Subject: a 40 mm servo motor to sell with our drives

Hello,

We make servo drives for builders of labelling and small assembly machines, and want to sell a motor with them under our own name. We need a three-phase AC servo motor with a 2,000-line incremental encoder. The axes are horizontal, so it needs no brake. We expect to sell 10,000 a year and aim at a works cost of €80.

Our drive runs from 230 V (a 325 V bus) and gives 1 A crest continuously and 2.5 A at peak. We need 86 W, 0.18 N m continuous, 0.36 N m peak and 6,000 rpm top speed. A belt pulls 76 N sideways, 16 mm from the mounting face, with up to 39 N along the shaft either way. Bearings should last 20,000 hours at 5,000 rpm. Position error must stay within 6 arcminutes.

The mounting is fixed: 40 mm square flange, 5 mm thick; pilot 30 h7, 2.5 mm high; two M4 screws from the motor side on a 46 mm circle; shaft 8 h6, ending 25 mm from the face, with a 3 x 3 x 14 mm key. The pulley starts 7 mm from the face. Behind the face there is a bay 44 mm square and 70 mm deep. On one side, rigid lead exits may reach 40 mm from the axis. Mass without the lead cables: 400 g at most.

It runs continuously in 40 °C air on a 200 x 200 x 6 mm aluminium plate. Some machines are hosed down, so it must reach IP65 with an optional shaft seal; most buyers will not order the seal.

Power and feedback leads are 1 m long, 6 mm thick, with our 9-way and 28-way round plugs, and must stand a 156 N pull. The feedback port gives 5 V at 200 mA, and expects A, B, index and three commutation signals in step with the winding. Our repair shop must be able to change the encoder's electronics without soldering.

Regards

---

## What the flange leaves for torque

The 40 mm flange fixes the outside, and the M4 heads take two corners of it. A 36.74 mm stator with a 20 mm bore fits between them. At 0.18 N m, 86 W comes at 86 / 0.18 = 478 rad/s, or 4,560 rpm.

I take 12 teeth and 8 magnets, with a stack 18.2 mm long. Each tooth has 108 turns, so a phase of four coils has 432. With a winding factor of 0.866 and about 0.9 T in the gap, one amp crest gives 1.5 × 2 × 432 × 0.866 × 0.9 × 0.010 × 0.0182 = 0.184 N m. That is only 2% over the continuous torque, before drag. Peak torque needs about 2 A, and the drive has 2.5 A. At 6,000 rpm the same figures give about 133 V crest between lines, well under the 325 V bus.

Warm, a phase has about 16 Ω, so copper loss is 3 × 16 × 0.707² = 24 W. It leaves through the frame and flange.

## Choices that set the layout

| Question | Chosen | Alternative | Why the alternative loses |
|---|---|---|---|
| Middle of the body | Round stack in an aluminium frame | Square stack as the housing | About 55 g more steel for 20 g less aluminium, and 50 sheet edges to seal against a hose |
| Winding | One coil per tooth | Coils spanning several teeth | Their ends cross and need more length; these end, with their resin, 3.6 mm past the stack in front |
| Encoder | Glass disc on the motor's own shaft | One chip over a shaft-end magnet | Uncorrected error is commonly a few tenths of a degree; the limit is 0.1° |
| Encoder bearings | None | Bought housed encoder | Pays for a second set of bearings, a coupling and a housing, against an €80 aim |
| Bells | Aluminium | Zinc | About 50 g becomes 122 g, taking the motor from 340 to about 412 g |

## Belt load and encoder gap

The bearings are 35.6 mm apart between centres, and the belt pulls 18.9 mm beyond the front one. The front bearing carries 76 × 54.5 / 35.6 = 116 N, the rear one 40 N. A 698 (8 x 19 x 6 mm), rated at about 2.2 kN, lasts (2,200 / 116)³ million turns, about 23,000 h at 5,000 rpm. The rear 606 also takes the axial load; I estimate 27,000 h.

At the front bearing the 8 mm shaft sees 76 × 18.9 = 1,436 N mm, or 29 MPa in bending. Tripled for the sharp shoulder beside it, that is 86 MPa, against a fatigue strength of about 250 MPa for C45.

One bearing must fix the shaft lengthwise. If the front one did, the lengths of the frame and bells would all enter the encoder gap. So the rear outer ring is bonded between a shoulder and a retaining ring, and its inner ring is clamped between the shaft's shoulder and the encoder hub. The front ring slides under a wave washer: 0.8 mm of compression at 19 N/mm gives 15 N.

## 325 V close to earthed metal

The winding's terminal pins start only 1.55 mm from the earthed iron of the stack. I want 2.5 mm where live metal is bare, and there is no room for it. So slots, coil ends, pins and star board are cast in epoxy under vacuum. Only three lead terminals stand out, where the distance is available.

Film liners insulate the slots, and moulded insulators cover the stack's ends. A tab on the rear insulator sits in a notch in the frame and sets the winding's angle.

## Six arcminutes and commutation

The 2,000 lines lie at 11 mm radius. If their track runs 0.015 mm off the axis, the error is 0.015 / 11 rad = 4.7 arcminutes. The disc is therefore centred under a microscope on its brass hub before the glue cures. The hub's length sets the 0.25 mm gap between disc and mask.

Commutation must match the winding. Direct current pulls the rotor to its zero, and the hub is clamped at the matching angle. The encoder base then trims 6° each way in slots.

## Water out, leads in

At the corner scoops the frame wall is 0.83 mm, too thin for an O-ring groove. Both frame joints get anaerobic sealant on unbroken spigots. The encoder cover has an O-ring: 1 mm cord in a 0.75 mm space, 25% squeeze. The front boss has an empty seat for an 8 x 15 x 3 mm shaft seal.

Each lead has a squeezed grommet and a crimped hexagonal ferrule trapped in its outlet. The ferrule bears on about 7.5 mm², so 156 N gives 21 MPa on the glass-filled moulding.

## Materials and processes at 10,000 a year

| Pieces | Material | Process | What it asks of the shape |
|---|---|---|---|
| Front bell, rear bell, encoder cover | A380 | Die-cast, turned, drilled | Draft; spigot and bearing seat of each bell cut in one chucking |
| Stator frame | 6063-T6 | Extruded, sawn, bored, painted | One section throughout; 1° of casting draft over 23 mm would take 0.4 mm |
| Laminations | M270-35A | Stamped | Flat outline, 0.35 mm thick |
| Slot liners | PET | Cut, creased hot | Constant 0.2 mm film |
| End insulators, encoder base | PPS-GF40 | Moulded | Draft; encoder pilot turned afterwards |
| Terminal pins | Brass C260 | Cut from wire, flattened, tinned | Flat made from the wire itself |
| Shaft | C45 | Turned, ground | Centre holes; steps fall away from one collar |
| Rotor core | Sintered steel | Pressed, sintered, bore ground | Same outline along its length |
| Encoder hub | Brass C360 | Turned | Bearing face, bore and disc seat in one chucking |
| Cable outlets; grommets | PBT-GF30; NBR | Moulded | Core forms cone and hexagon |
| Star and encoder boards | FR4 | Etched | Flat outline, drilled holes |

Magnets, bearings, glass disc and mask, emitter, detector, screws and plugs are bought.

## Assembly and repair

The rear bell receives its bearing and power lead. The potted stator is bonded into the frame, its terminals are soldered to the lead, and it is seated on the bell. The rotor goes in from the front, followed by the wave washer and front bell. Two M3 tie screws close the body.

The encoder base, disc and board follow from behind. The feedback cores lie folded in the cover, so it can be drawn back 30 mm. The board then unplugs from the feedback lead and from the emitter, and two screws free it.

## Check against the brief

- **86 W, 0.18 N m, 0.36 N m, 6,000 rpm:** to be tested. The continuous margin is only about 2%, so the drag of bearings, iron and seal must be worked out before release; above 0.004 N m, the stack must grow longer. Peak torque takes about 2 A of the drive's 2.5 A.
- **Bearing life, 20,000 h:** met by calculation, 23,000 h at the worse bearing.
- **Position error, 6 arcminutes:** 4.7 calculated from track runout alone; line, mask and signal errors have to be added up within the other 1.3, then tested.
- **Mounting and pulley:** met as drawn: flange 40 x 5 mm, pilot 30 h7 x 2.5 mm, M4 holes on 46 mm, shaft 8 h6 x 25 mm, key 3 x 3 x 14 mm. The boss ends 4.5 mm from the face, 2.5 mm short of the pulley.
- **Bay:** met. 59.5 mm deep, of 70; 20.1 mm from the axis over the labels and 21.5 mm over the lead pads, of 22.
- **Lead exits:** met, 36 mm from the axis, of 40.
- **Mass, 400 g:** estimated 340 g; to be weighed.
- **Continuous duty at 40 °C:** to be tested. I estimate 105 °C in the winding and 95 °C at the encoder.
- **IP65 with seal; 156 N lead pull:** to be tested. Without the seal the shaft opening is not IP65.
- **Feedback port:** signals provided; about 110 mA estimated against 200 mA, to be tested.
- **Leads and plugs:** 6 mm leads with 9-way and 28-way plugs, met; the 1 m length isn't in the model, which shows about 0.3 m, and must be set for cutting.
- **Solderless repair:** met. The board comes off alone. The emitter is bonded into the encoder base, so changing it means a new base with its mask, taking off the disc and setting the commutation again.
- **€80:** not costed; part prices and work times have to be added up. The encoder without bearings, cast bells, extruded frame and sintered core serve it.

Weak spots that stay open: the encoder has an estimated 10 K in hand, as its plug and socket are rated 105 °C; if it runs hotter, they need a higher grade. The PET liners limit the winding to about 130 °C, although wire and resin stand more. Changing a bearing means breaking the sealed joints; the buyer must be asked whether that will do.

design.py (build123d, millimetres) builds the pieces and their assembly, and ends with product, the parts list, where each made piece names the folder of its shop programs. Its other words: bodies: what moves as one, the first standing still; joins: how the copies of a body hold; joints: a tree, each at 0 in the pose drawn; flexible: thin and springy; cables: drawn only; order: each copy with the way it comes from, and how far; show: about six seconds of the product at work; stands: false if it is held, hung or bolted down; mounted: what a wall, door or bench holds; in_place: wound, tied or threaded where it sits; carries: the load of its use; yearly: how many are made in a year; spec: the ratings, loads, sizes and flows of such a product; drives: what moves each axis; tools: tool points with their payload. Part 1 of 2:

FILE: design.py
"""AC servo motor, 40 mm frame, 230 V, 86 W, with a 2000-line optical encoder and no brake."""
import math

from build123d import *


# ---- Outside
SIDE, CORNER_R = 40, 2
SCOOP, LOBE_R = 7.5, 1  # two corners are scooped out for the heads of the mounting screws
COVER_H, REAR_H, FRAME_H, FRONT_H = 19.5, 9.5, 23, 7.5
FLANGE_T, MOUNT_PCD, MOUNT_HOLE = 5, 46, 4.5  # 40 mm servo flange: two M4 on a 46 circle
PILOT_D, PILOT_H = 30, 2.5  # 40 mm servo flange: pilot 30 h7
NOSE_D, NOSE_H = 20, 4.5
SHAFT_D, SHAFT_OUT = 8, 25  # 40 mm servo flange: shaft 8 h6
NECK_H, TIE_SEAT_H = 1.5, 3
TIE_PCD, TIE_ANGLE, TIE_D, TIE_L, TIE_HOLE = 45, 45, 3, 35, 3.4
SPLIT_WASHER_D, SPLIT_WASHER_T = 5.6, 0.7
COVER_D, COVER_EDGE_R = 38.6, 1.5
EAR_X, EAR_Y, EAR_R, EAR_H, EAR_HOLE = 18.2, 10.7, 1.8, 3, 1.8
NECK_BLEND, EAR_BLEND, EAR_SEAT_D = 0.5, 0.8, 3.5
LABEL_W, LABEL_H, LABEL_T, LABEL_R = 20.5, 27, 0.1, 0.8
DRAFT, CORE_DRAFT, CAST_R, BLEND_R, LEAD_IN = 1, 2, 1, 0.3, 0.3

Z_REAR = COVER_H
Z_FRAME = Z_REAR + REAR_H
Z_FRONT = Z_FRAME + FRAME_H
Z_FACE = Z_FRONT + FRONT_H

# ---- Inside of the housing
FRAME_BORE, SPIGOT_D, SPIGOT_H, CAVITY_D = 36.8, 36.75, 1.5, 35.3  # both spigot seats are unbroken rings, sealed with anaerobic sealant
LEDGE_BORE, LEDGE_Z, STACK_SEAT_Z = 35, 1.7, 2.9  # the stack stops on a ledge in the frame, just past the rear spigot
SEAL_SEAT_D, SEAL_SEAT_H, SHAFT_HOLE = 15, 3, 9  # empty seat for the optional shaft seal 8 x 15 x 3
FRONT_BOSS_D, FRONT_BOSS_Z, FRONT_CAVITY_H, FRONT_SEAT_Z = 21.5, 1.8, 4.5, 8.2  # the boss keeps 1.6 from the coil ends
REAR_BOSS_D, REAR_BOSS_H, REAR_FLOOR_Z, REAR_SEAT_Z = 21.2, 6.8, 1, -1.5
REAR_HOLE = 15  # H7, bored in one chucking with the bearing seat; it centres the encoder base
DECK_D, DECK_H = 35.95, 3.5  # the rear bell's deck centres the cover and carries the encoder
ORING_D, ORING_CORD, ORING_GROOVE_W, ORING_Z = 34.5, 1, 1.4, -1.4  # 25% squeeze
COVER_WALL, COVER_FLOOR, COVER_BORE, COVER_BORE_H = 1.6, 1.8, 36, DECK_H + 0.5
COVER_SCREW, COVER_PITCH, COVER_TAP, COVER_DRILL = 1.6, 0.35, 3.7, 4.4
M2, M2_PITCH, BASE_SCREW_L, OUTLET_SCREW_L = 2, 0.4, 5, 6
WASHER_D, WASHER_T = 4.5, 0.3  # captive washers spread the load on the mouldings
EARTH_AT, EARTH_BOSS_D, EARTH_Z, EARTH_SCREW = (-13.2, 5), 6, 2.1, 2.5
LUG_D, LUG_T, LUG_L, LUG_BARREL_D, LUG_BARREL_L = 4.8, 0.5, 7, 2.2, 3.5
SERRATED_D, SERRATED_T = 5.5, 0.4  # DIN 6798 A
MOULD_PLAY = 0.1  # on each side of a moulded seat

# ---- Bearings: the rear one is located both ways, the front one slides under the wave washer
# Under 76 N across the key and 39 N of push, at 5000 rpm, their rated lives are 23,000 h in front and 27,000 h behind.
FRONT_BEARING = dict(bore=8, outer=19, width=6, race=11.5)  # 698
REAR_BEARING = dict(bore=6, outer=17, width=6, race=9)  # 606
BALLS, RACEWAY, SHIELD_GAP = 8, 0.3, 0.2
JOURNAL_FIT = 0.001  # the middle of j5; the tightest pair takes 0.008 of the bearings' C3 clearance of 0.008 to 0.023
SLIDE_FIT, BOND_FIT = 0.015, 0.02  # H7 seat for the sliding ring; the located ring is bonded
WAVE_D, WAVE_BORE, WAVE_T, WAVE_GAP, WAVE_FREE = 18.6, 15, 0.18, 0.6, 1.4  # 19 N/mm: 15 N, and 7 to 19 N over all length tolerances
BORE_RING_T, BORE_GROOVE_D, BORE_GROOVE_W = 1, 17.8, 1.1  # DIN 472, 17 x 1
Z_REAR_BEARING = Z_REAR + REAR_SEAT_Z
Z_WAVE = Z_FRONT + FRONT_SEAT_Z - WAVE_GAP
Z_FRONT_BEARING = Z_WAVE - FRONT_BEARING["width"]

# ---- Stator: 12 teeth of 108 turns, four in series a phase, in star
# Warm, it gives 0.185 N m at 1 A crest and 0.44 at 2.5 A, and 135 V crest between lines at 6000 rpm.
# Its 24 W of loss leave through frame and flange: on a 200 x 200 x 6 aluminium plate in air of 40 C the winding reaches about 105 C.
# The whole winding is cast in resin under vacuum, so no path through air or along a surface leads from wire to iron, or from phase to phase.
TEETH, LAMINATIONS, LAMINATION_T = 12, 50, 0.35
STACK_D, STACK_BORE, STACK_H = 36.74, 20, 18.2  # stacked to this height within half a sheet; the count follows the strip's gauge
LAMINATION_PITCH = (STACK_H - LAMINATION_T) / (LAMINATIONS - 1)  # a sheet with its insulating coat and its film of epoxy
TOOTH_W, TOOTH_NECK, TOOTH_ROOT, TIP_T, SLOT_MOUTH, SLOT_R = 2.6, 10.85, 15.25, 0.5, 1.4, 0.2
TAB_W, TAB_H, TAB_T, TAB_PLAY = 2, 1, 1.1, 0.2  # a tab on the terminal insulator clocks the stator in a notch of the frame's ledge
HALF_PITCH = 180 / TEETH
LINER_T, LINER_R, LINER_OUT = 0.2, 0.2, 0.8  # the liners stand out of the stack, and their ends lie in the resin
WIRE_D, LAYERS = 0.22, (18, 18, 18, 18, 15, 11, 7, 3)  # 0.2 copper under the enamel; turns in each layer, leaving 1 for the needle
COIL_OUT = TOOTH_ROOT - LINER_T
COIL_IN = COIL_OUT - LAYERS[0] * WIRE_D
COIL_W, SADDLE_H, REBATE_H = TOOTH_W + 2 * LINER_T, 1.2, LINER_OUT + MOULD_PLAY
RIM_D, RIM_H, STANDOFF_D, STANDOFF_H = 34, 2.8, 1.2, 0.5
STANDOFF_R = (COIL_OUT + RIM_D / 2) / 2
CHEEK_W, CHEEK_T, CHEEK_H = 4, 0.85, 2.4
PIN_D, PIN_L, PIN_R, PIN_DEPTH = 0.5, 3.2, 15.75, 1.25  # live pins keep 1.5 from all earthed metal, behind moulding, tape or resin
SPADE_W, SPADE_T, SPADE_L, SPADE_RUN_OUT = 0.98, 0.2, 0.4, 0.6
STAR_BORE, STAR_T, STAR_PIN_HOLE, LEAD_HOLE, LEAD_R = 22, 1, 0.8, 0.9, 14
FIRST_TOOTH = -105
TURRET_D, TURRET_PIN_D, TURRET_FOOT, TURRET_NECK, TURRET_HEAD = 1.4, 0.8, 1.2, 1.2, 0.4  # bare, they keep 2.5 from the bell and 5.8 from each other
TAPE_T, TAPE_H, FREEBOARD = 0.12, 4, 0.3  # the tape stands above the resin's level
POTTING_H, POTTING_FRONT, POTTING_CONE = 0.9, 3.6, 1.2  # over the star board; past the stack's front face; the cone clears the bearing boss
Z_STACK = Z_FRAME + STACK_SEAT_Z
Z_STAR = Z_STACK - RIM_H - STANDOFF_H - STAR_T

# ---- Rotor: 8 poles; over their crowns the magnetic gap is 0.4 and the running gap 0.3
POLES, CORE_D, CORE_BORE, CORE_PRESS = 8, 15, 9, 0.02  # both ground; holds 15 N m at its loosest
MAGNET_T, CROWN_R = 2.1, 6  # the crown keeps cogging and ripple under 3% of the rated torque
RIB_W, RIB_H, RIB_PLAY, GLUE_GAP, BAND_T = 1.1, 0.4, 0.08, 0.03, 0.1
CROWN_CENTRE = CORE_D / 2 + MAGNET_T - CROWN_R
COLLAR_D, SHOULDER_D, HUB_SEAT_D = 10.5, 8, 5.995  # hub seat 6 g5
KEY_W, KEY_L, KEYWAY_DEPTH, KEY_FROM_TIP, KEY_ANGLE = 3, 14, 1.8, 2, 105
KEYWAY_W, CENTRE_D = 2.98, 2  # keyway P9; centre hole for grinding
HUB_SCREW_D, HUB_SCREW_PITCH, HUB_SCREW_L = 3, 0.5, 6
END_TAP, END_DRILL, END_CENTRE_D = 5, 6.2, 3.6  # the centre hole at the encoder end is tapped for the hub screw
Z_SHAFT = 13
SHAFT_L = Z_FACE + SHAFT_OUT - Z_SHAFT
KEY_Z = SHAFT_L - KEY_FROM_TIP - KEY_L / 2
SHAFT_STEPS = [  # diameter, and where it ends, from the encoder end
    (HUB_SEAT_D, Z_REAR_BEARING - Z_SHAFT),
    (REAR_BEARING["bore"] + JOURNAL_FIT, Z_REAR_BEARING + REAR_BEARING["width"] - Z_SHAFT),
    (SHOULDER_D, Z_STACK - Z_SHAFT),
    (CORE_BORE + CORE_PRESS, Z_STACK + STACK_H - Z_SHAFT),
    (COLLAR_D, Z_FRONT_BEARING - Z_SHAFT),
    (FRONT_BEARING["bore"] + JOURNAL_FIT, Z_WAVE - Z_SHAFT),
    (SHAFT_D, SHAFT_L),
]

# ---- Encoder
# The track runs within 0.015 of the axis (5 arcmin at worst), and the mask lies within 0.03 of its place (3 um of skew a mm of slit, on 17 um lines).
# Commutation: the hub is clamped at any angle, and the base then trims 6 degrees each way.
BASE_D, BASE_T, BASE_BORE, BASE_PILOT_D, BASE_PILOT_H = 34.6, 1.5, 12, 14.98, 1.8  # the pilot is turned
BASE_SLOT_R, BASE_SLOT_W, BASE_SWING = 15, 2.3, 6  # a 4 mm bit on the base screws passes the disc by 1
POST_R, POST_D, POST_H, POST_HOLE, POST_HOLE_H = 15, 3.6, 5.9, 1.45, 5.4  # pilots for thread-forming screws in glass-filled PPS
PEG_POST_D, PEG_D, PEG_H = 3, 1.5, 3.4  # the pegs guide the board before the emitter's leads reach their socket
SCREW_POSTS, PEG_POSTS = 45, 135
OPTIC_R = 10  # middle of the six tracks; the 2000 lines are the outermost, at radius 11
EMITTER_D, EMITTER_H, EMITTER_LENS, EMITTER_SEAT = 4, 2.6, 0.8, 1
EMITTER_PITCH, EMITTER_LEAD_D, EMITTER_LEAD_R, EMITTER_HOLE = 2.54, 0.45, 15.4, 0.7
RECEPTACLE_H, RECEPTACLE_MOUTH, RECEPTACLE_TAIL, LEAD_PLUGGED = 3, 1, 2, 2.4  # socket strip for the emitter's leads
HOLDER_W, HOLDER_L, MASK_SEAT, MASK_LIP, GUIDE_T, GUIDE_H = 8, 6.4, 4.6, 0.25, 1, 2.4
HUB_D, HUB_BORE, HUB_BORE_H, HUB_FLANGE_D, HUB_FLANGE_T = 8.5, 6, 5.4, 12, 1.2  # bore H6
HUB_SPIGOT_D, HUB_SPIGOT_H = 8.98, 1.5  # 0.01 a side for the glue
HUB_HOLE, HUB_HEAD_D, HUB_HEAD_H, HUB_SLOT_W, HUB_SLOT_H = 3.4, 6.2, 1.7, 1.5, 0.7
DISC_D, DISC_BORE, DISC_T = 24, 9, 0.76
DISC_GAP = 0.25  # fixed by the hub's length, as the hub stops on the rear bearing; 0.1 to 0.4 over all tolerances and the end play
INDEX_W, INDEX_L, INDEX_DEPTH = 0.2, 1, 0.05  # setting tick, in line with the index pulse
DETECTOR_W, DETECTOR_H, MASK_W, MASK_L, MASK_T = 5, 0.9, 6, 4, 0.35
BOARD_D, BOARD_T, BOARD_HOLE, BOARD_PEG_HOLE = 34, 1.2, 2, 1.6
BOARD_NOTCH_W, BOARD_NOTCH_X = 7.6, 12.6  # the notches end outside the disc, so that the board keeps the bit off the glass
SOCKET_W, SOCKET_L, SOCKET_H, SOCKET_Y, WAYS, WAY_PITCH = 14, 5.35, 3.2, -3.9, 12, 1  # Molex Pico-Clasp; its mouth, at SOCKET_Y, faces away from the entry
PLUG_W, PLUG_L, PLUG_H, PLUG_IN, WIRE_ROW = 12.8, 5, 1.9, 3.9, 1.5  # the row of wires lies so far under the board
Z_DECK = Z_REAR - DECK_H
Z_BOARD = Z_DECK - BASE_T - POST_H - BOARD_T
Z_MASK = Z_DECK - MASK_SEAT - MASK_T
Z_DISC = Z_MASK - DISC_GAP - DISC_T
Z_HUB = Z_DISC + DISC_T - HUB_SPIGOT_H
HUB_H = Z_REAR_BEARING - Z_HUB

# ---- Leads
CABLE_D, POWER_CORE_D, SIGNAL_CORE_D = 6, 1.2, 0.6
PAD_W, PAD_Y, PAD_STOCK, CORE_HOLE = 22.6, 21.5, 0.6, 6  # pads for the outlets on the back of rear bell and cover
PAD_STEP, PAD_STEP_Z = 0.4, 17  # lets the cover pass under the power outlet's flange
OUTLET_W, OUTLET_H, OUTLET_T, OUTLET_R, OUTLET_PITCH, OUTLET_HOLE = 22, 12.4, 2.5, 3, 17, 2.4
OUTLET_NOSE_D, OUTLET_L, OUTLET_MOUTH, OUTLET_TAP, OUTLET_DRILL = 11.6, 14.5, 6.2, 4.2, 4.9
MOUTH_R = 1.5 * CABLE_D  # the mouth flares, so that the lead bends round it
GROMMET_D, GROMMET_TIP_D, GROMMET_L, GROMMET_SEAT = 8.4, 7.8, 6.5, 5.5  # squeezed 15%, it seals on jacket and pad
FERRULE_AF, FERRULE_L, FERRULE_BORE, FERRULE_PLAY = 6.6, 5, 5.4, 0.1  # crimped into the jacket, it takes the 156 N cord pull and the twist
SLEEVE_BORE, SLEEVE_L, JACKET_STOP = 4.3, 3.8, 1  # the grommet's sleeve lines the hole in the casting
Z_POWER, Z_FEEDBACK = 24, 6.5
POWER_PLUG_D, FEEDBACK_PLUG_D, ROUND_PLUG_L = 21, 27, 44  # circular plastic connectors, shells 13 and 17
POWER_PLUG_AT, FEEDBACK_PLUG_AT = (20, 71, POWER_PLUG_D / 2), (24, 97, FEEDBACK_PLUG_D / 2)

UP = (Align.CENTER, Align.CENTER, Align.MIN)
DOWN = (Align.CENTER, Align.CENTER, Align.MAX)


def polar(radius, angle):
    return radius * math.cos(math.radians(angle)), radius * math.sin(math.radians(angle))


def lean(height, angle):
    return height * math.tan(math.radians(angle))


TIES = [polar(TIE_PCD / 2, TIE_ANGLE + turn) for turn in (0, 180)]
MOUNTS = [polar(MOUNT_PCD / 2, TIE_ANGLE + turn) for turn in (90, 270)]
EARS = [(EAR_X, EAR_Y), (-EAR_X, EAR_Y), (-EAR_X, -EAR_Y), (EAR_X, -EAR_Y)]
BASE_SCREWS = [(BASE_SLOT_R, 0), (-BASE_SLOT_R, 0)]
BOARD_SCREWS = [polar(POST_R, SCREW_POSTS + turn) for turn in (0, 180)]
BOARD_PEGS = [polar(POST_R, PEG_POSTS + turn) for turn in (0, 180)]
EMITTER_LEADS = [(side * EMITTER_PITCH / 2, -EMITTER_LEAD_R) for side in (-1, 1)]
OUTLET_SCREWS = [(side * OUTLET_PITCH / 2, 0) for side in (-1, 1)]
TOOTH_ANGLES = [FIRST_TOOTH + 2 * k * HALF_PITCH for k in range(TEETH)]  # phases U, V, W in turn
PIN_ANGLES = [angle + side * HALF_PITCH / 2 for angle in TOOTH_ANGLES for side in (-1, 1)]  # start and end of each coil
PINS = [polar(PIN_R, angle) for angle in PIN_ANGLES]
PIN_SEATS = [Rot(0, 0, -angle) * Pos(PIN_R, 0, RIM_H - PIN_DEPTH) for angle in PIN_ANGLES]  # in their insulator, which is fitted upside down
LEAD_ANGLES = PIN_ANGLES[0:6:2]  # each lead terminal stands in line with the start pin of its phase
LEAD_PADS = [polar(LEAD_R, angle) for angle in LEAD_ANGLES]


def pad_plane(z):
    """The machined face of an outlet pad, seen from behind, with its origin on the cable."""
    return Plane((0, PAD_Y, z), x_dir=(-1, 0, 0), z_dir=(0, 1, 0))


def rims(part, *where):
    """The circular edges about the axis at each (diameter, height)."""
    return [e for e in part.edges().filter_by(GeomType.CIRCLE) for d, z in where
            if abs(2 * e.radius - d) < 0.003 and (e.arc_center - Vector(0, 0, z)).length < 0.003]


# ---- Outlines that several pieces share

def body_outline():
    """The square section with two scooped corners."""
    with BuildSketch() as outline:
        RectangleRounded(SIDE, SIDE, CORNER_R)
        with Locations((SIDE / 2, -SIDE / 2), (-SIDE / 2, SIDE / 2)):
            RectangleRounded(2 * SCOOP, 2 * SCOOP, SCOOP / 2, mode=Mode.SUBTRACT)
        lobes = [v for v in outline.vertices() if v.X * v.Y < 0 and max(abs(v.X), abs(v.Y)) > SIDE / 2 - 0.01]
        fillet(lobes, LOBE_R)
    return outline.sketch


def rim_outline():
    """The round joint between rear bell and cover, blended into the four screw ears."""
    with BuildSketch() as ear:
        corner, root = (EAR_X + EAR_R, EAR_Y + EAR_R), COVER_D / 2 - SCOOP
        Polygon(corner, (root, corner[1]), (root, EAR_R), (corner[0], EAR_Y - EAR_R), align=None)
        fillet(ear.vertices().group_by(Axis.X)[-1], EAR_R)
        mirror(about=Plane.XZ)
        mirror(about=Plane.YZ)
    with BuildSketch() as outline:
        Circle(COVER_D / 2)
        add(ear.sketch)
        fillet([v for v in outline.vertices() if abs(math.hypot(v.X, v.Y) - COVER_D / 2) < 0.001 and abs(v.Y) > 0.01], EAR_R)
    return outline.sketch


def pad_outline():
    """The outlet pad on the back, with its machining stock."""
    with BuildSketch() as outline:
        with Locations((0, PAD_Y + PAD_STOCK)):
            RectangleRounded(PAD_W, PAD_Y, CAST_R / 2, align=(Align.CENTER, Align.MAX))
    return outline.sketch


def tab_notch():
    """The notch in the frame's ledge for the stator's tab; it stops short of the bore."""
    with BuildSketch() as notch:
        with PolarLocations(RIM_D / 2, 1, TIE_ANGLE):
            RectangleRounded(2 * (TAB_H + TAB_PLAY), TAB_W + TAB_PLAY, SLOT_R)
    return notch.sketch


def slot_outline():
    """One winding slot, centred on +x."""
    tip = STACK_BORE / 2 + TIP_T
    flank = [Vector(x, -TOOTH_W / 2).rotate(Axis.Z, HALF_PITCH) for x in (TOOTH_NECK, TOOTH_ROOT)]
    half = [(STACK_BORE / 2 - TIP_T, SLOT_MOUTH / 2), (tip, SLOT_MOUTH / 2), *((p.X, p.Y) for p in flank)]
    return [*((x, -y) for x, y in half), (TOOTH_ROOT / math.cos(math.radians(HALF_PITCH)), 0), *half[::-1]]


def ring(outer, bore, height):
    with BuildPart() as piece:
        with BuildSketch():
            Circle(outer / 2)
            Circle(bore / 2, mode=Mode.SUBTRACT)
        extrude(amount=height)
    return piece.part


def under_shoulder(radius, z, depth, blend):
    """The room round a drafted wall of this radius, below a shoulder at z that blends into it."""
    with BuildPart() as room:
        with BuildSketch(Plane.XZ) as section:
            Polygon((radius, z), (radius - lean(depth, CORE_DRAFT), z - depth), (SIDE, z - depth), (SIDE, z), align=None)
            fillet(section.vertices().sort_by_distance((radius, z))[0], blend)
        revolve(axis=Axis.Z)
    return room.part


def tapped_hole(d, pitch, thread, drill):
    """The room of a blind tapped hole that goes down from z = 0."""
    core = (d - pitch) / 2
    with BuildPart() as hole:
        with BuildSketch(Plane.XZ):
            Polygon((0, 0), (0, -drill - lean(core, 20)), (core, -drill), (core, -thread), (d / 2, -thread), (d / 2, 0), align=None)
        revolve(axis=Axis.Z)
    return hole.part


def outlet_seat(z):
    """What is machined from a pad: its face, the hole for the cores and two blind M2 holes."""
    thread = tapped_hole(M2, M2_PITCH, OUTLET_TAP, OUTLET_DRILL)
    with BuildPart() as seat:
        with Locations(pad_plane(z)):
            Box(SIDE, SIDE, 2 * CAST_R, align=UP)
            Cylinder(CORE_HOLE / 2, PAD_Y - TOOTH_ROOT, align=DOWN)
            with Locations(*OUTLET_SCREWS):
                add(thread)
    return seat.part


# ---- Housing

def front_bell_body(stock=0):
    """The front bell before its bores and holes, with stock on both flat faces; z = 0 is the joint with the frame."""
    body = body_outline()
    with BuildPart() as bell:
        with BuildSketch(Plane.XY.offset(FRONT_H + stock)):
            add(body)
        extrude(amount=-FRONT_H - 2 * stock, taper=DRAFT)
        split(bisect_by=Plane.XY.offset(FRONT_H - FLANGE_T), keep=Keep.BOTTOM)
        with BuildSketch(Plane.XY.offset(FRONT_H + stock)):
            RectangleRounded(SIDE, SIDE, CORNER_R)
        extrude(amount=-FLANGE_T - stock, taper=DRAFT)
        undersides = [f for f in bell.faces().filter_by(Axis.Z) if abs(f.center().Z - FRONT_H + FLANGE_T) < 0.01]
        fillet([e for f in undersides for e in f.edges() if math.hypot((e @ 0.5).X, (e @ 0.5).Y) < MOUNT_PCD / 2 + LOBE_R], BLEND_R)
        with Locations((0, 0, FRONT_H)):
            Cylinder(PILOT_D / 2, PILOT_H, align=UP)
            Cylinder(NOSE_D / 2, NOSE_H, align=UP)
        Cylinder(SPIGOT_D / 2, SPIGOT_H, align=DOWN)
        with BuildSketch(Plane.XZ) as room:  # room for the coil ends
            Polygon((0, -SPIGOT_H), (CAVITY_D / 2, -SPIGOT_H), (CAVITY_D / 2 - lean(FRONT_CAVITY_H + SPIGOT_H, 2 * CORE_DRAFT), FRONT_CAVITY_H),
                    (FRONT_BOSS_D / 2 + lean(FRONT_CAVITY_H - FRONT_BOSS_Z, 2 * CORE_DRAFT), FRONT_CAVITY_H),
                    (FRONT_BOSS_D / 2, FRONT_BOSS_Z), (0, FRONT_BOSS_Z), align=None)
            fillet(room.vertices().group_by(Axis.Y)[-1], CAST_R)
        revolve(axis=Axis.Z, mode=Mode.SUBTRACT)
    return bell.part


def make_front_bell():
    """Die casting with flange, pilot and the sliding bearing seat."""
    body, seat_d = front_bell_body(), FRONT_BEARING["outer"] + SLIDE_FIT
    with BuildPart() as bell:
        add(body)
        Cylinder(seat_d / 2, FRONT_SEAT_Z, align=UP, mode=Mode.SUBTRACT)
        with Locations((0, 0, FRONT_H + NOSE_H)):
            CounterBoreHole(SHAFT_HOLE / 2, SEAL_SEAT_D / 2, SEAL_SEAT_H)
        chamfer(rims(bell, (SPIGOT_D, -SPIGOT_H), (seat_d, FRONT_BOSS_Z), (PILOT_D, FRONT_H + PILOT_H),
                     (NOSE_D, FRONT_H + NOSE_H), (SEAL_SEAT_D, FRONT_H + NOSE_H)), LEAD_IN)
        with Locations(*MOUNTS):
            Hole(MOUNT_HOLE / 2)
        with Locations(*TIES):  # M3, tapped through
            Hole(TIE_D / 2)
    return bell.part


def make_stator_frame():
    """A length of extrusion, bored for the stack and both spigots; the ledge keeps the bore of the extrusion."""
    body, notch = body_outline(), tab_notch()
    with BuildPart() as frame:
        extrude(body, amount=FRAME_H)
        with Locations((0, 0, FRAME_H)):
            CounterBoreHole(LEDGE_BORE / 2, FRAME_BORE / 2, FRAME_H - STACK_SEAT_Z)
        Cylinder(FRAME_BORE / 2, LEDGE_Z, align=UP, mode=Mode.SUBTRACT)
        chamfer(rims(frame, (FRAME_BORE, 0), (FRAME_BORE, FRAME_H)), LEAD_IN)
        with BuildSketch():
            add(notch)
            with Locations(*TIES):
                Circle(TIE_HOLE / 2)
        extrude(amount=FRAME_H, mode=Mode.SUBTRACT)
    return frame.part


def rear_bell_body(stock=0):
    """The rear bell before its bores and holes, with stock on both joint faces; z = 0 is the joint with the cover."""
    body, rim, pad, top = body_outline(), rim_outline(), pad_outline(), REAR_H + SPIGOT_H
    neck = under_shoulder(COVER_D / 2 - lean(NECK_H, CORE_DRAFT), NECK_H, NECK_H + stock, NECK_BLEND)
    with BuildPart() as relief:  # leaves a neck that follows the cover's rim, and sunk seats for the tie screws
        add(neck)
        with BuildSketch(Plane.XY.offset(TIE_SEAT_H)):
            with Locations((SIDE / 2, SIDE / 2), (-SIDE / 2, -SIDE / 2)):
                Rectangle(2 * SCOOP, 2 * SCOOP)
        extrude(amount=-TIE_SEAT_H, taper=CORE_DRAFT)
        with BuildSketch(Plane.XY.offset(TIE_SEAT_H)):
            add([rim, pad])
        extrude(amount=-TIE_SEAT_H - stock, taper=DRAFT, mode=Mode.SUBTRACT)
    with BuildPart() as bell:
        with BuildSketch(Plane.XY.offset(REAR_H + stock)):
            add([body, pad])
        extrude(amount=-REAR_H - 2 * stock, taper=DRAFT)
        add(relief.part, mode=Mode.SUBTRACT)
        steps = [(side * (SIDE / 2 - SCOOP), side * SIDE / 2, (NECK_H + TIE_SEAT_H) / 2) for side in (-1, 1)]
        fillet([min(bell.edges(), key=lambda edge: (edge.center() - Vector(step)).length) for step in steps], LOBE_R)
        Cylinder(SPIGOT_D / 2, top, align=UP)
        Cylinder(DECK_D / 2, DECK_H, align=DOWN)
        with BuildSketch(Plane.XZ) as room:  # wiring room round the bearing boss
            Polygon((0, top), (0, REAR_BOSS_H), (REAR_BOSS_D / 2, REAR_BOSS_H),
                    (REAR_BOSS_D / 2 + lean(REAR_BOSS_H - REAR_FLOOR_Z, CORE_DRAFT), REAR_FLOOR_Z),
                    (CAVITY_D / 2 - lean(top - REAR_FLOOR_Z, CORE_DRAFT), REAR_FLOOR_Z), (CAVITY_D / 2, top), align=None)
            fillet(room.vertices().group_by(Axis.Y)[0], CAST_R)
        revolve(axis=Axis.Z, mode=Mode.SUBTRACT)
        with BuildSketch():  # earth pad, bridging boss and wall
            with Locations(EARTH_AT):
                Rectangle(1.4 * EARTH_BOSS_D, EARTH_BOSS_D, rotation=math.degrees(math.atan2(EARTH_AT[1], EARTH_AT[0])))
        extrude(amount=EARTH_Z, taper=CORE_DRAFT)
    return bell.part


def make_rear_bell():
    """Die casting with the locating bearing seat, the power entry and the encoder deck."""
    body, seat_d = rear_bell_body(), REAR_BEARING["outer"] + BOND_FIT
    groove, entry = ring(COVER_D, ORING_D, ORING_GROOVE_W), outlet_seat(Z_POWER - Z_REAR)
    thread = tapped_hole(COVER_SCREW, COVER_PITCH, COVER_TAP, COVER_DRILL)
    with BuildPart() as bell:
        add(body)
        with Locations((0, 0, REAR_BOSS_H)):
            CounterBoreHole(REAR_HOLE / 2, seat_d / 2, REAR_BOSS_H - REAR_SEAT_Z)
        with Locations((0, 0, REAR_SEAT_Z + REAR_BEARING["width"])):
            Cylinder(BORE_GROOVE_D / 2, BORE_GROOVE_W, align=UP, mode=Mode.SUBTRACT)
        chamfer(rims(bell, (SPIGOT_D, REAR_H + SPIGOT_H), (seat_d, REAR_BOSS_H), (DECK_D, -DECK_H), (REAR_HOLE, -DECK_H)), LEAD_IN)
        with Locations((0, 0, ORING_Z - ORING_GROOVE_W / 2)):
            add(groove, mode=Mode.SUBTRACT)
        with Locations(*TIES):
            Hole(TIE_HOLE / 2)
        with Locations(*BASE_SCREWS):
            Hole(M2 / 2)
        with Locations(EARTH_AT):
            Hole(EARTH_SCREW / 2)
        with Locations(*EARS):
            add(thread, rotation=(180, 0, 0), mode=Mode.SUBTRACT)
        add(entry, mode=Mode.SUBTRACT)
    return bell.part


def cover_body(stock=0):
    """The cover before its bore and holes, with stock on its rim; z = 0 is its closed end."""
    rim, pad, ear_z = rim_outline(), pad_outline(), COVER_H - EAR_H
    below_ears = under_shoulder(COVER_D / 2 - lean(EAR_H + stock, CORE_DRAFT), ear_z, 2 * EAR_BLEND, EAR_BLEND)
    with BuildPart() as blends:  # under the ears, beside flat seats for the screw heads
        with BuildSketch(Plane.XY.offset(COVER_H)):
            add(rim)
        extrude(amount=-EAR_H - EAR_BLEND, taper=1.5 * DRAFT)
        add(below_ears, mode=Mode.SUBTRACT)
        with Locations(*[(x, y, ear_z) for x, y in EARS]):
            Cylinder(EAR_SEAT_D / 2, EAR_BLEND, align=DOWN, mode=Mode.SUBTRACT)
        split(bisect_by=Plane.XY.offset(ear_z), keep=Keep.BOTTOM)
    with BuildPart() as cover:
        with BuildSketch(Plane.XZ) as cup:
            Polygon((0, 0), (COVER_D / 2 - lean(COVER_H + stock, DRAFT), 0), (COVER_D / 2 - lean(EAR_H + stock, DRAFT), ear_z), (0, ear_z), align=None)
            fillet(cup.vertices().group_by(Axis.Y)[0].sort_by(Axis.X)[-1], COVER_EDGE_R)
        revolve(axis=Axis.Z)
        for outline, height in ((rim, EAR_H), (pad, COVER_H)):
            with BuildSketch(Plane.XY.offset(COVER_H + stock)):
                add(outline)
            extrude(amount=-height - stock, taper=DRAFT)
        add(blends.part)
        with BuildSketch(Plane.XZ) as room:
            inside = COVER_D / 2 - COVER_WALL
            Polygon((0, COVER_FLOOR), (inside - lean(COVER_H - COVER_FLOOR, 1.5 * DRAFT), COVER_FLOOR), (inside, COVER_H + stock),
                    (0, COVER_H + stock), align=None)
            fillet(room.vertices().group_by(Axis.Y)[0].sort_by(Axis.X)[-1], CAST_R)
        revolve(axis=Axis.Z, mode=Mode.SUBTRACT)
    return cover.part


def make_encoder_cover():
    """Die-cast cup with four ears, a bore for the O-ring and the feedback entry."""
    body, entry = cover_body(), outlet_seat(Z_FEEDBACK)
    with BuildPart() as cover:
        add(body)
        with Locations((0, 0, COVER_H)):
            Cylinder(COVER_BORE / 2, COVER_BORE_H, align=DOWN, mode=Mode.SUBTRACT)
            Cone(COVER_BORE / 2, COVER_BORE / 2 + LEAD_IN, 2 * LEAD_IN, align=DOWN, mode=Mode.SUBTRACT)
        with Locations(*EARS):
            Hole(EAR_HOLE / 2)
        add(entry, mode=Mode.SUBTRACT)
        with Locations((0, PAD_Y - PAD_STEP, PAD_STEP_Z)):
            Box(SIDE, CAST_R, COVER_H, align=(Align.CENTER, Align.MIN, Align.MIN), mode=Mode.SUBTRACT)
    return cover.part


def make_cable_outlet():
    """Flanged gland that wedges a grommet onto jacket and pad, and traps the lead's ferrule in a hexagon."""
    throat = GROMMET_SEAT + FERRULE_L
    flare = MOUTH_R - math.sqrt(MOUTH_R ** 2 - (OUTLET_L - throat) ** 2)
    with BuildPart() as outlet:
        with BuildSketch():
            RectangleRounded(OUTLET_W, OUTLET_H, OUTLET_R)
        extrude(amount=OUTLET_T, taper=DRAFT)
        with BuildSketch():
            Circle(OUTLET_NOSE_D / 2)
        extrude(amount=OUTLET_L, taper=CORE_DRAFT)
        fillet(outlet.edges().sort_by(Axis.Z)[-1], CAST_R / 2)
        fillet(rims(outlet, (OUTLET_NOSE_D - 2 * lean(OUTLET_T, CORE_DRAFT), OUTLET_T)), BLEND_R)
        with BuildSketch(Plane.XZ):
            with BuildLine():
                Polyline((OUTLET_MOUTH / 2 + flare, OUTLET_L), (0, OUTLET_L), (0, 0), (GROMMET_D / 2, 0), (GROMMET_TIP_D / 2, GROMMET_SEAT),
                         (OUTLET_MOUTH / 2, GROMMET_SEAT), (OUTLET_MOUTH / 2, throat))
                TangentArc((OUTLET_MOUTH / 2, throat), (OUTLET_MOUTH / 2 + flare, OUTLET_L), tangent=(0, 1))
            make_face()
        revolve(axis=Axis.Z, mode=Mode.SUBTRACT)
        with BuildSketch(Plane.XY.offset(throat)):
            RegularPolygon((FERRULE_AF + FERRULE_PLAY / 2) / 2, 6, major_radius=False)
        extrude(amount=-FERRULE_L, taper=-DRAFT / 2, mode=Mode.SUBTRACT)
        with Locations(*OUTLET_SCREWS):
            Hole(OUTLET_HOLE / 2)
    return outlet.part


def make_grommet():
    """Conical sealing bush at its free length, with a stop for the jacket and a sleeve for the cores."""
    with BuildPart() as grommet:
        Cone(GROMMET_D / 2, GROMMET_TIP_D / 2, GROMMET_L, align=UP)
        Cylinder(CORE_HOLE / 2, SLEEVE_L, align=DOWN)
        with Locations((0, 0, GROMMET_L)):
            CounterBoreHole(SLEEVE_BORE / 2, CABLE_D / 2, GROMMET_L - JACKET_STOP)
    return grommet.part


def make_ferrule():
    """Brass sleeve as crimped on the jacket."""
    with BuildPart() as ferrule:
        with BuildSketch():
            RegularPolygon(FERRULE_AF / 2, 6, major_radius=False)
            Circle(CABLE_D / 2, mode=Mode.SUBTRACT)
        extrude(amount=FERRULE_L)
        with Locations((0, 0, FERRULE_L / 3), (0, 0, 2 * FERRULE_L / 3)):  # two beads bite into the jacket
            Torus(CABLE_D / 2 - 0.05, (CABLE_D - FERRULE_BORE) / 2 - 0.05)
    return ferrule.part


def make_label():
    with BuildPart() as label:
        with BuildSketch():
            RectangleRounded(LABEL_W, LABEL_H, LABEL_R)
        extrude(amount=LABEL_T)
    return label.part


# ---- Stator

def make_lamination():
    with BuildSketch() as slot:
        Polygon(*slot_outline(), align=None)
        fillet(slot.vertices(), SLOT_R)
    with BuildPart() as lamination:
        with BuildSketch():
            Circle(STACK_D / 2)
            Circle(STACK_BORE / 2, mode=Mode.SUBTRACT)
            with PolarLocations(0, TEETH):
                add(slot.sketch, mode=Mode.SUBTRACT)
        extrude(amount=LAMINATION_T)
    return lamination.part


def liner_line(inset):
    """The corners of a slot liner's face that lies so far off the iron, from one tooth tip round to the other."""
    corners = [Vector(p) for p in slot_outline()[1:-1]]
    inward = [(b - a).normalized().rotate(Axis.Z, 90) for a, b in zip(corners, corners[1:])]
    return [p + (m + n) * inset / (1 + m.dot(n)) for p, m, n in zip(corners, inward[:1] + inward, inward + inward[-1:])]


def make_slot_liner():
    """Insulating film, creased to line one slot, with a lip under each tooth tip."""
    outside, inside = liner_line(0), liner_line(LINER_T)
    with BuildPart() as liner:
        with BuildSketch():
            with BuildLine():
                FilletPolyline(*outside, radius=LINER_R + LINER_T)
                Line(outside[-1], inside[-1])
                FilletPolyline(*inside[::-1], radius=LINER_R)
                Line(inside[0], outside[0])
            make_face()
        extrude(amount=STACK_H + 2 * LINER_OUT)
    return liner.part


def make_end_insulator():
    """Ring with a winding saddle for each tooth; the liners' ends centre and clock it. z = 0 lies on the stack."""
    with BuildPart() as insulator:
        with BuildSketch():
            Circle(RIM_D / 2)
        extrude(amount=RIM_H, taper=DRAFT / 2)
        for reach, height in ((COIL_OUT, RIM_H), (TOOTH_ROOT + MOULD_PLAY, REBATE_H)):
            with BuildSketch():
                RegularPolygon(reach, TEETH, major_radius=False)
            extrude(amount=height, mode=Mode.SUBTRACT)
        with BuildPart(mode=Mode.PRIVATE) as tooth:
            with BuildSketch(Plane.YZ.offset(COIL_IN - CHEEK_T)) as saddle:
                Rectangle(TOOTH_W - 2 * MOULD_PLAY, SADDLE_H, align=(Align.CENTER, Align.MIN))
                fillet(saddle.vertices().group_by(Axis.Y)[-1], SADDLE_H - REBATE_H)
            extrude(amount=PIN_R - COIL_IN + CHEEK_T)
            with Locations((COIL_IN - CHEEK_T / 2, 0, REBATE_H)):
                Box(CHEEK_T, CHEEK_W, CHEEK_H - REBATE_H, align=UP)
        with PolarLocations(0, TEETH, HALF_PITCH):
            add(tooth.part)
    return insulator.part


def terminal_insulator_body():
    """An end insulator with the stator's tab, and standoffs on which the star board rests clear of the wire ends."""
    plain = make_end_insulator()
    with BuildPart() as insulator:
        add(plain)
        with Locations((0, 0, RIM_H)):
            with PolarLocations(STANDOFF_R, TEETH // 2, HALF_PITCH):
                Cylinder(STANDOFF_D / 2, STANDOFF_H, align=UP)
        with BuildSketch():
            with PolarLocations(RIM_D / 2, 1, -TIE_ANGLE):
                RectangleRounded(2 * TAB_H, TAB_W, 2 * SLOT_R)
        extrude(amount=TAB_T)
        chamfer([edge for edge in insulator.edges() if abs(edge.center().Z - TAB_T) < 0.001
                 and math.hypot(edge.center().X, edge.center().Y) > RIM_D / 2 + LEAD_IN], LEAD_IN)
    return insulator.part


def make_terminal_insulator():
    """The rear end insulator, moulded over the flattened ends of the terminal pins."""
    body, pin = terminal_insulator_body(), make_terminal_pin()
    with BuildPart() as insulator:
        add(body)
        with Locations(*PIN_SEATS):
            add(pin, mode=Mode.SUBTRACT)
    return insulator.part


def make_coil():
    """Needle-wound in place round the tooth on +x, 3 ohms; the outer layers are shorter, to fill the wedge of the slot."""
    turns = range(LAYERS[0])
    builds = [WIRE_D * sum(count > turn for count in LAYERS) for turn in turns]
    with BuildPart() as coil:
        with BuildSketch(Plane.YZ, mode=Mode.PRIVATE) as former:
            RectangleRounded(COIL_W, STACK_H + 2 * SADDLE_H, SADDLE_H - LINER_OUT)
        with BuildSketch():
            for turn, build in zip(turns, builds):  # each pile of wires is one closed band
                with Locations((COIL_OUT - (turn + 0.5) * WIRE_D, (COIL_W + build) / 2)):
                    SlotOverall(build, 0.9 * WIRE_D, rotation=90)
            with Locations((COIL_OUT - WIRE_D / 2, COIL_W / 2 + WIRE_D)):  # the resin that bonds them
                Rectangle(COIL_OUT - COIL_IN - WIRE_D, min(builds) - 2 * WIRE_D, align=(Align.MAX, Align.MIN))
        sweep(path=former.sketch.wire())
    return coil.part


def make_terminal_pin():
    """One end is flattened to a spade, which anchors it in the moulding against pull and twist."""
    with BuildPart() as pin:
        with BuildSketch(Plane.XY.offset(SPADE_L)) as spade:
            SlotOverall(SPADE_W, SPADE_T, rotation=90)
        with BuildSketch(Plane.XY.offset(SPADE_L + SPADE_RUN_OUT)) as wire:
            Circle(PIN_D / 2)
        loft()
        extrude(spade.sketch, amount=-SPADE_L)
        extrude(wire.sketch, amount=PIN_L - SPADE_L - SPADE_RUN_OUT)
        chamfer(rims(pin, (PIN_D, PIN_L)), PIN_D / 10)
    return pin.part


def make_star_board():
    with BuildPart() as board:
        Cylinder(RIM_D / 2, STAR_T, align=UP)
        Hole(STAR_BORE / 2)
        with Locations(*PINS):
            Hole(STAR_PIN_HOLE / 2)
        with Locations(*LEAD_PADS):
            Hole(LEAD_HOLE / 2)
    return board.part


def make_lead_terminal():
    """Turret solder terminal; z = 0 lies on the star board, and the core is wrapped round its neck."""
    with BuildPart() as terminal:
        Cylinder(TURRET_PIN_D / 2, STAR_T, align=UP)
        Cylinder(TURRET_D / 2, TURRET_FOOT, align=DOWN)
        Cylinder(TURRET_PIN_D / 2, TURRET_FOOT + TURRET_NECK, align=DOWN)
        with Locations((0, 0, -TURRET_FOOT - TURRET_NECK)):
            Cylinder(TURRET_D / 2, TURRET_HEAD, align=DOWN)
    return terminal.part


def make_insulating_tape():
    return ring(RIM_D + 2 * TAPE_T, RIM_D, TAPE_H)


def wound_tooth():
    """The room that one coil and its tooth take, layer on layer; z = 0 is the stack's rear face."""
    with BuildPart() as wound:
        for layer, turns in enumerate(LAYERS, 1):
            build = layer * WIRE_D
            with BuildSketch(Plane.YZ.offset(COIL_OUT)):
                with Locations((0, STACK_H / 2)):
                    RectangleRounded(COIL_W + 2 * build, STACK_H + 2 * (SADDLE_H + build), SADDLE_H - LINER_OUT + build)
            extrude(amount=-turns * WIRE_D)
    return wound.part


def make_potting():
    """Resin that fills the slots and their mouths, and buries coil ends, pins and star board; z = 0 is the stack's rear face.

    It is poured with the board uppermost. Its walls are a PTFE mandrel through the bore, the mandrel's cupped foot round the end insulator,
    the bonded stack, both insulators' rims and the tape; the mandrel is drawn out after the cure."""
    star, front, bore = Z_STAR - Z_STACK, STACK_H + POTTING_FRONT, STACK_BORE / 2
    wound, liner, insulator, slot = wound_tooth(), make_slot_liner(), make_end_insulator(), slot_outline()
    with BuildPart() as potting:
        with BuildSketch(Plane.XY.offset(-RIM_H), Plane.XY.offset(STACK_H)):  # inside the insulators' rims
            RegularPolygon(COIL_OUT, TEETH, major_radius=False)
        extrude(amount=RIM_H)
        with Locations((0, 0, -RIM_H)):
            Cylinder(RIM_D / 2, POTTING_H - star - RIM_H, align=DOWN)
        with Locations((0, 0, front)):
            Cylinder(RIM_D / 2, POTTING_FRONT - RIM_H, align=DOWN)
        with Locations((0, 0, -LINER_OUT)):
            with PolarLocations(0, TEETH):
                add(liner, mode=Mode.SUBTRACT)
        with BuildSketch():  # inside the liners, and out through the slot mouths
            with PolarLocations(0, TEETH):
                Polygon(*slot[:2], *((p.X, p.Y) for p in liner_line(LINER_T)), *slot[-2:], align=None)
        extrude(amount=STACK_H)
        with BuildSketch(Plane.XZ):  # the mandrel
            Polygon((0, star - POTTING_H), (bore, star - POTTING_H), (bore, front - POTTING_CONE), (bore + POTTING_CONE, front), (0, front), align=None)
        revolve(axis=Axis.Z, mode=Mode.SUBTRACT)
        with PolarLocations(0, TEETH, FIRST_TOOTH):
            add(wound, mode=Mode.SUBTRACT)
        with Locations(Rot(180, 0, 0), Pos(0, 0, STACK_H)):
            add(insulator, mode=Mode.SUBTRACT)
        with BuildSketch(Plane.XY.offset(star)):  # the board
            Circle(RIM_D / 2)
            Circle(STAR_BORE / 2, mode=Mode.SUBTRACT)
        extrude(amount=STAR_T, mode=Mode.SUBTRACT)
        with Locations((0, 0, -RIM_H)):
            with Locations(*PINS):
                Cylinder(PIN_D / 2, PIN_L - PIN_DEPTH, align=DOWN, mode=Mode.SUBTRACT)
            with PolarLocations(STANDOFF_R, TEETH // 2, -HALF_PITCH):
                Cylinder(STANDOFF_D / 2, STANDOFF_H, align=DOWN, mode=Mode.SUBTRACT)
        with Locations(*[(x, y, star) for x, y in LEAD_PADS]):
            Cylinder(TURRET_D / 2, POTTING_H, align=DOWN, mode=Mode.SUBTRACT)
    return potting.part


# ---- Rotor

def make_shaft():
    """z = 0 is the encoder end; the keyway faces +x."""
    thread = tapped_hole(HUB_SCREW_D, HUB_SCREW_PITCH, END_TAP, END_DRILL)
    with BuildPart() as shaft:
        start = 0
        for diameter, end in SHAFT_STEPS:
            with Locations((0, 0, start)):
                Cylinder(diameter / 2, end - start, align=UP)
            start = end
        chamfer(rims(shaft, (HUB_SEAT_D, 0), (CORE_BORE + CORE_PRESS, Z_STACK - Z_SHAFT)), LEAD_IN)
        chamfer(rims(shaft, (SHAFT_D, SHAFT_L)), 2 * LEAD_IN)
        for end, diameter in ((Plane.XY, END_CENTRE_D), (Plane.YX.offset(-SHAFT_L), CENTRE_D)):  # centre holes
            with Locations(end):
                Cone(diameter / 2, 0, lean(diameter / 2, 60), align=UP, mode=Mode.SUBTRACT)
        add(thread, rotation=(180, 0, 0), mode=Mode.SUBTRACT)
        with BuildSketch(Plane.YZ.offset(SHAFT_D / 2 - KEYWAY_DEPTH)):
            with Locations((0, KEY_Z)):
                SlotOverall(KEY_L, KEYWAY_W, rotation=90)
        extrude(amount=KEY_W, mode=Mode.SUBTRACT)
    return shaft.part


def core_outline():
    with BuildSketch() as outline:
        Circle(CORE_D / 2)
        with PolarLocations(CORE_D / 2, POLES, 180 / POLES):
            RectangleRounded(2 * RIB_H, RIB_W, RIB_H / 2)
    return outline.sketch


def make_rotor_core():
    """Sintered back iron, with ribs that space the magnets."""
    outline = core_outline()
    with BuildPart() as core:
        extrude(outline, amount=STACK_H)
        Hole(CORE_BORE / 2)
        chamfer(rims(core, (CORE_BORE, 0), (CORE_BORE, STACK_H)), LEAD_IN)
    return core.part


def make_magnet():
    with BuildPart() as magnet:
        with BuildSketch():
            with Locations((CROWN_CENTRE, 0)):
                Circle(CROWN_R)
            Circle(CORE_D / 2 + GLUE_GAP, mode=Mode.SUBTRACT)
            Polygon((0, 0), polar(CORE_D, -180 / POLES), polar(CORE_D, 180 / POLES), align=None, mode=Mode.INTERSECT)
            with PolarLocations(CORE_D / 2, POLES, 180 / POLES):
                Rectangle(CORE_D / 2, RIB_W + 2 * RIB_PLAY, mode=Mode.SUBTRACT)
        extrude(amount=STACK_H)
    return magnet.part


def make_magnet_band():
    """Wound taut, it spans from crown to crown."""
    with BuildSketch() as centres:
        RegularPolygon(CROWN_CENTRE, POLES)
    with BuildPart() as band:
        with BuildSketch():
            offset(centres.sketch, CROWN_R + BAND_T, mode=Mode.ADD)
            offset(centres.sketch, CROWN_R, mode=Mode.SUBTRACT)
        extrude(amount=STACK_H)
    return band.part


def make_key():
    with BuildPart() as key:
        with BuildSketch(Plane.YZ):
            SlotOverall(KEY_L, KEY_W, rotation=90)
        extrude(amount=KEY_W)
        chamfer([e for face in key.faces().filter_by(Axis.X) for e in face.edges()], 0.2)
    return key.part


# ---- Encoder

def make_encoder_base():
    """Carries emitter, mask and board; z = 0 lies on the rear bell's deck."""
    channel, outward = EMITTER_PITCH + EMITTER_LEAD_D + MOULD_PLAY, (Align.CENTER, Align.MAX)
    with BuildPart() as base:
        with BuildSketch():
            Circle(BASE_D / 2)
        extrude(amount=-BASE_T, taper=DRAFT)
        Cylinder(BASE_PILOT_D / 2, BASE_PILOT_H, align=UP)
        chamfer(rims(base, (BASE_PILOT_D, BASE_PILOT_H)), LEAD_IN)
        Hole(BASE_BORE / 2)
        with BuildSketch():
            for turn in (0, 180):
                with BuildLine(mode=Mode.PRIVATE):
                    swing = CenterArc((0, 0), BASE_SLOT_R, turn - BASE_SWING, 2 * BASE_SWING)
                SlotArc(swing, BASE_SLOT_W)
        extrude(amount=-BASE_T, mode=Mode.SUBTRACT)
        with Locations((0, 0, -BASE_T)):
            with Locations(*BOARD_SCREWS):
                Cone(POST_D / 2, POST_D / 2 + lean(POST_H, DRAFT), POST_H, align=DOWN)
            with Locations(*BOARD_PEGS):
                Cone(PEG_POST_D / 2, PEG_POST_D / 2 + lean(POST_H, DRAFT), POST_H, align=DOWN)
        with Locations((0, 0, -BASE_T - POST_H)):
            with Locations(*BOARD_SCREWS):
                Cylinder(POST_HOLE / 2, POST_HOLE_H, align=UP, mode=Mode.SUBTRACT)
            with Locations(*BOARD_PEGS):
                Cylinder(PEG_D / 2, PEG_H, align=DOWN)
        chamfer(base.edges().group_by(Axis.Z)[0], LEAD_IN)
        with BuildSketch(Plane.XY.offset(-BASE_T)):  # holder for emitter and mask
            with Locations((0, -OPTIC_R)):
                RectangleRounded(HOLDER_W, HOLDER_L, CAST_R)
        extrude(amount=BASE_T - MASK_SEAT - MASK_LIP, taper=DRAFT)
        with BuildSketch(Plane.XY.offset(-BASE_T)):  # its walls run on along the leads, and clock them to their socket
            with Locations((0, -OPTIC_R)):
                Rectangle(channel + 2 * GUIDE_T, EMITTER_LEAD_R + GUIDE_T - OPTIC_R, align=outward)
        extrude(amount=-GUIDE_H)
        with BuildSketch(Plane.XY.offset(-EMITTER_SEAT)):
            with Locations((0, -OPTIC_R)):
                Circle(EMITTER_D / 2 + MOULD_PLAY)
                Rectangle(channel, EMITTER_LEAD_R + GUIDE_T - OPTIC_R, align=outward)
        extrude(amount=-MASK_SEAT, mode=Mode.SUBTRACT)
        with Locations((0, -OPTIC_R, -MASK_SEAT)):
            Box(MASK_W + 2 * MOULD_PLAY, MASK_L + 3 * MOULD_PLAY, MASK_T, align=DOWN, mode=Mode.SUBTRACT)
    return base.part


def make_encoder_hub():
    """z = 0 is the end that carries the disc; the other end clamps the rear bearing's inner ring."""
    with BuildPart() as hub:
        Cylinder(HUB_SPIGOT_D / 2, HUB_SPIGOT_H, align=UP)
        with Locations((0, 0, HUB_SPIGOT_H)):
            Cylinder(HUB_FLANGE_D / 2, HUB_FLANGE_T, align=UP)
            Cylinder(HUB_D / 2, HUB_H - HUB_SPIGOT_H, align=UP)
        with Locations((0, 0, HUB_H)):
            CounterBoreHole(HUB_HOLE / 2, HUB_BORE / 2, HUB_BORE_H)
        Cylinder(HUB_HEAD_D / 2, HUB_HEAD_H, align=UP, mode=Mode.SUBTRACT)
        chamfer(rims(hub, (HUB_BORE, HUB_H), (HUB_SPIGOT_D, 0)), LEAD_IN)
        Box(HUB_FLANGE_D, HUB_SLOT_W, HUB_SLOT_H, align=UP, mode=Mode.SUBTRACT)  # a forked key turns and holds it while the screw is tightened
    return hub.part


def make_code_disc():
    """The tracks are on its upper face; the setting tick lies on +x."""
    with BuildPart() as disc:
        Cylinder(DISC_D / 2, DISC_T, align=UP)
        Hole(DISC_BORE / 2)
        with Locations(((HUB_FLANGE_D + INDEX_L) / 2 + INDEX_L, 0)):
            Box(INDEX_L, INDEX_W, INDEX_DEPTH, align=UP, mode=Mode.SUBTRACT)
    return disc.part


def board_outline():
    """Two notches let a driver reach the base's screws."""
    with BuildSketch() as outline:
        Circle(BOARD_D / 2)
        with PolarLocations(BOARD_NOTCH_X, 2):
            RectangleRounded(BOARD_D / 2, BOARD_NOTCH_W, 1.5, align=(Align.MIN, Align.CENTER), mode=Mode.SUBTRACT)
    return outline.sketch

def make_encoder_board():
    outline = board_outline()
    with BuildPart() as board:
        extrude(outline, amount=BOARD_T)
        for places, diameter in ((BOARD_SCREWS, BOARD_HOLE), (BOARD_PEGS, BOARD_PEG_HOLE), (EMITTER_LEADS, EMITTER_HOLE)):
            with Locations(*places):
                Hole(diameter / 2)
    return board.part


def make_emitter():
    """Lensed infrared diode shining down; its leads pass round the disc's edge into a socket on the board."""
    reach, drop = EMITTER_LEAD_R - OPTIC_R, BASE_T - EMITTER_SEAT + POST_H - RECEPTACLE_H + LEAD_PLUGGED
    with BuildPart() as emitter:
        with BuildSketch(Plane.XZ):
            with BuildLine():
                Polyline((EMITTER_D / 2, -EMITTER_H), (EMITTER_D / 2, 0), (0, 0), (0, -EMITTER_H - EMITTER_LENS))
                TangentArc((0, -EMITTER_H - EMITTER_LENS), (EMITTER_D / 2, -EMITTER_H), tangent=(1, 0))
            make_face()
        revolve(axis=Axis.Z)
        for x, _ in EMITTER_LEADS:
            with BuildLine() as lead:
                FilletPolyline((x, 0, -EMITTER_LEAD_D), (x, -reach, -EMITTER_LEAD_D), (x, -reach, -drop), radius=2 * EMITTER_LEAD_D)
            with BuildSketch(Plane((x, 0, -EMITTER_LEAD_D), z_dir=(0, -1, 0))):
                Circle(EMITTER_LEAD_D / 2)
            sweep(path=lead.wire())
    return emitter.part


def make_emitter_socket():
    """Two-way strip of turned contacts with funnel mouths; z = 0 lies on the board."""
    contacts = [(x, 0) for x, _ in EMITTER_LEADS]
    with BuildPart() as socket:
        Box(2 * EMITTER_PITCH, EMITTER_PITCH, RECEPTACLE_H, align=UP)
        with Locations(*contacts):
            Cylinder(EMITTER_HOLE / 2 - MOULD_PLAY, RECEPTACLE_TAIL, align=DOWN)
            with Locations((0, 0, RECEPTACLE_H)):
                CounterSinkHole(EMITTER_LEAD_D / 2, RECEPTACLE_MOUTH / 2, LEAD_PLUGGED + LEAD_IN, 60)
    return socket.part


def make_detector():
    with BuildPart() as chip:
        Box(DETECTOR_W, DETECTOR_W, DETECTOR_H, align=UP)
    return chip.part


def make_mask():
    with BuildPart() as mask:
        Box(MASK_W, MASK_L, MASK_T, align=UP)
    return mask.part


def make_board_socket():
    """The origin is the middle of its mouth, which faces +y; an off-centre rib keys the plug."""
    with BuildPart() as socket:
        with BuildSketch(Plane.XZ):
            Rectangle(SOCKET_W, SOCKET_H)
        extrude(amount=SOCKET_L)
        with BuildSketch(Plane.XZ):
            Rectangle(PLUG_W, PLUG_H)
            with Locations((PLUG_W / 2, PLUG_H / 2)):
                Rectangle(WAY_PITCH, WAY_PITCH, mode=Mode.SUBTRACT)
        extrude(amount=PLUG_IN, mode=Mode.SUBTRACT)
    return socket.part


def make_board_plug():
    with BuildPart() as plug:
        with BuildSketch(Plane.XZ):
            Rectangle(PLUG_W, PLUG_H)
            with Locations((PLUG_W / 2, PLUG_H / 2)):
                Rectangle(WAY_PITCH, WAY_PITCH, mode=Mode.SUBTRACT)
        extrude(amount=PLUG_IN)
        Box(SOCKET_W, PLUG_L - PLUG_IN, SOCKET_H - 0.3, align=(Align.CENTER, Align.MIN, Align.CENTER))
    return plug.part


# ---- Standard parts

def make_inner_ring(bore, outer, width, race):
    with BuildPart() as bearing:
        Cylinder(race / 2, width, align=UP)
        Hole(bore / 2)
        chamfer(rims(bearing, (bore, 0), (bore, width)), LEAD_IN)
        with Locations((0, 0, width / 2)):
            Torus(race / 2 - RACEWAY + width / 4, width / 4 + SLIDE_FIT, mode=Mode.SUBTRACT)
    return bearing.part


def make_outer_ring(bore, outer, width, race):
    """The outer ring with its shields and balls."""
    with BuildPart() as bearing:
        Cylinder(outer / 2, width, align=UP)
        chamfer(bearing.edges().filter_by(GeomType.CIRCLE), LEAD_IN)
        Hole(race / 2 + SHIELD_GAP)
        with Locations((0, 0, width / 2)):
            with PolarLocations(race / 2 - RACEWAY + width / 4, BALLS):
                Sphere(width / 4)
    return bearing.part


def make_wave_washer():
    """Three waves, at its free height; z = 0 is its middle."""
    swing = (WAVE_FREE - WAVE_T) / 2
    edges = [Edge.make_spline([Vector(*polar(d / 2, a), swing * math.cos(math.radians(3 * a)) - WAVE_T / 2) for a in range(0, 360, 10)], periodic=True)
             for d in (WAVE_BORE, WAVE_D)]
    with BuildPart() as washer:
        add(Solid.extrude(Face.make_surface_from_curves(*edges), (0, 0, WAVE_T)))
    return washer.part


def make_bore_ring():
    """DIN 472 retaining ring as it sits in its groove."""
    with BuildPart() as clip:
        with BuildSketch():
            Circle(BORE_GROOVE_D / 2)
            with Locations((0.4, 0)):
                Circle(7.3, mode=Mode.SUBTRACT)
            Rectangle(BORE_GROOVE_D, 4, align=(Align.MIN, Align.CENTER), mode=Mode.SUBTRACT)
            with Locations(polar(6.9, 26), polar(6.9, -26)):
                Circle(1.5)
                Circle(0.85, mode=Mode.SUBTRACT)
        extrude(amount=BORE_RING_T)
    return clip.part


def make_cap_screw(d, length, head_d, key):
    with BuildPart() as screw:
        Cylinder(head_d / 2, d, align=UP)
        Cylinder(d / 2, length, align=DOWN)
        chamfer(rims(screw, (head_d, d), (d, -length)), d / 10)
        with BuildSketch(Plane.XY.offset(d)):
            RegularPolygon(key / 2, 6, major_radius=False)
        extrude(amount=-0.55 * d, mode=Mode.SUBTRACT)
        with BuildSketch(Plane.XY.offset(d)):  # knurl
            with PolarLocations(head_d / 2, 36):
                Rectangle(0.14, 0.14, rotation=45)
        extrude(amount=-0.75 * d, mode=Mode.SUBTRACT)
    return screw.part


def make_pan_screw(d, length, head_d, head_h, point=0):
    with BuildPart() as screw:
        Cylinder(head_d / 2, head_h, align=UP)
        fillet(rims(screw, (head_d, head_h)), 0.6 * head_h)
        Cylinder(d / 2, length - point, align=DOWN)
        if point:
            with Locations((0, 0, -length)):
                Cone(d / 10, d / 2, point, align=UP)
        else:
            chamfer(rims(screw, (d, -length)), d / 10)
        for turn in (0, 90):  # cross recess
            with BuildSketch(Plane.XZ.rotated((0, 0, turn))):
                Polygon((-d / 2, head_h), (-d / 6, head_h / 4), (d / 6, head_h / 4), (d / 2, head_h), align=None)
            extrude(amount=d / 8, both=True, mode=Mode.SUBTRACT)
    return screw.part


def make_washer_screw(length):
    """M2 pan head screw with a captive plain washer, whose face is z = 0."""
    plain = make_pan_screw(M2, length, 3.5, 1.3)
    with BuildPart() as screw:
        Cylinder(WASHER_D / 2, WASHER_T, align=UP)
        with Locations((0, 0, WASHER_T)):
            add(plain)
    return screw.part


def make_serrated_washer():
    with BuildPart() as washer:
        with BuildSketch():
            Circle(SERRATED_D / 2)
            Circle(EARTH_SCREW / 2 + 0.1, mode=Mode.SUBTRACT)
            with PolarLocations(SERRATED_D / 2, 9):
                Rectangle(3 * SERRATED_T, SERRATED_T, mode=Mode.SUBTRACT)
        extrude(amount=SERRATED_T)
    return washer.part


def make_button_screw(d, length, head_d, head_h, key):
    with BuildPart() as screw:
        with BuildSketch(Plane.XZ):
            with BuildLine():
                Polyline((0.4 * d, head_h), (0, head_h), (0, -length), (d / 2, -length), (d / 2, 0), (head_d / 2, 0), (head_d / 2, 0.15 * head_h))
                RadiusArc((0.4 * d, head_h), (head_d / 2, 0.15 * head_h), d)
            make_face()
        revolve(axis=Axis.Z)
        chamfer(rims(screw, (d, -length)), d / 10)
        with BuildSketch(Plane.XY.offset(head_h)):
            RegularPolygon(key / 2, 6, major_radius=False)
        extrude(amount=-0.65 * head_h, mode=Mode.SUBTRACT)
    return screw.part
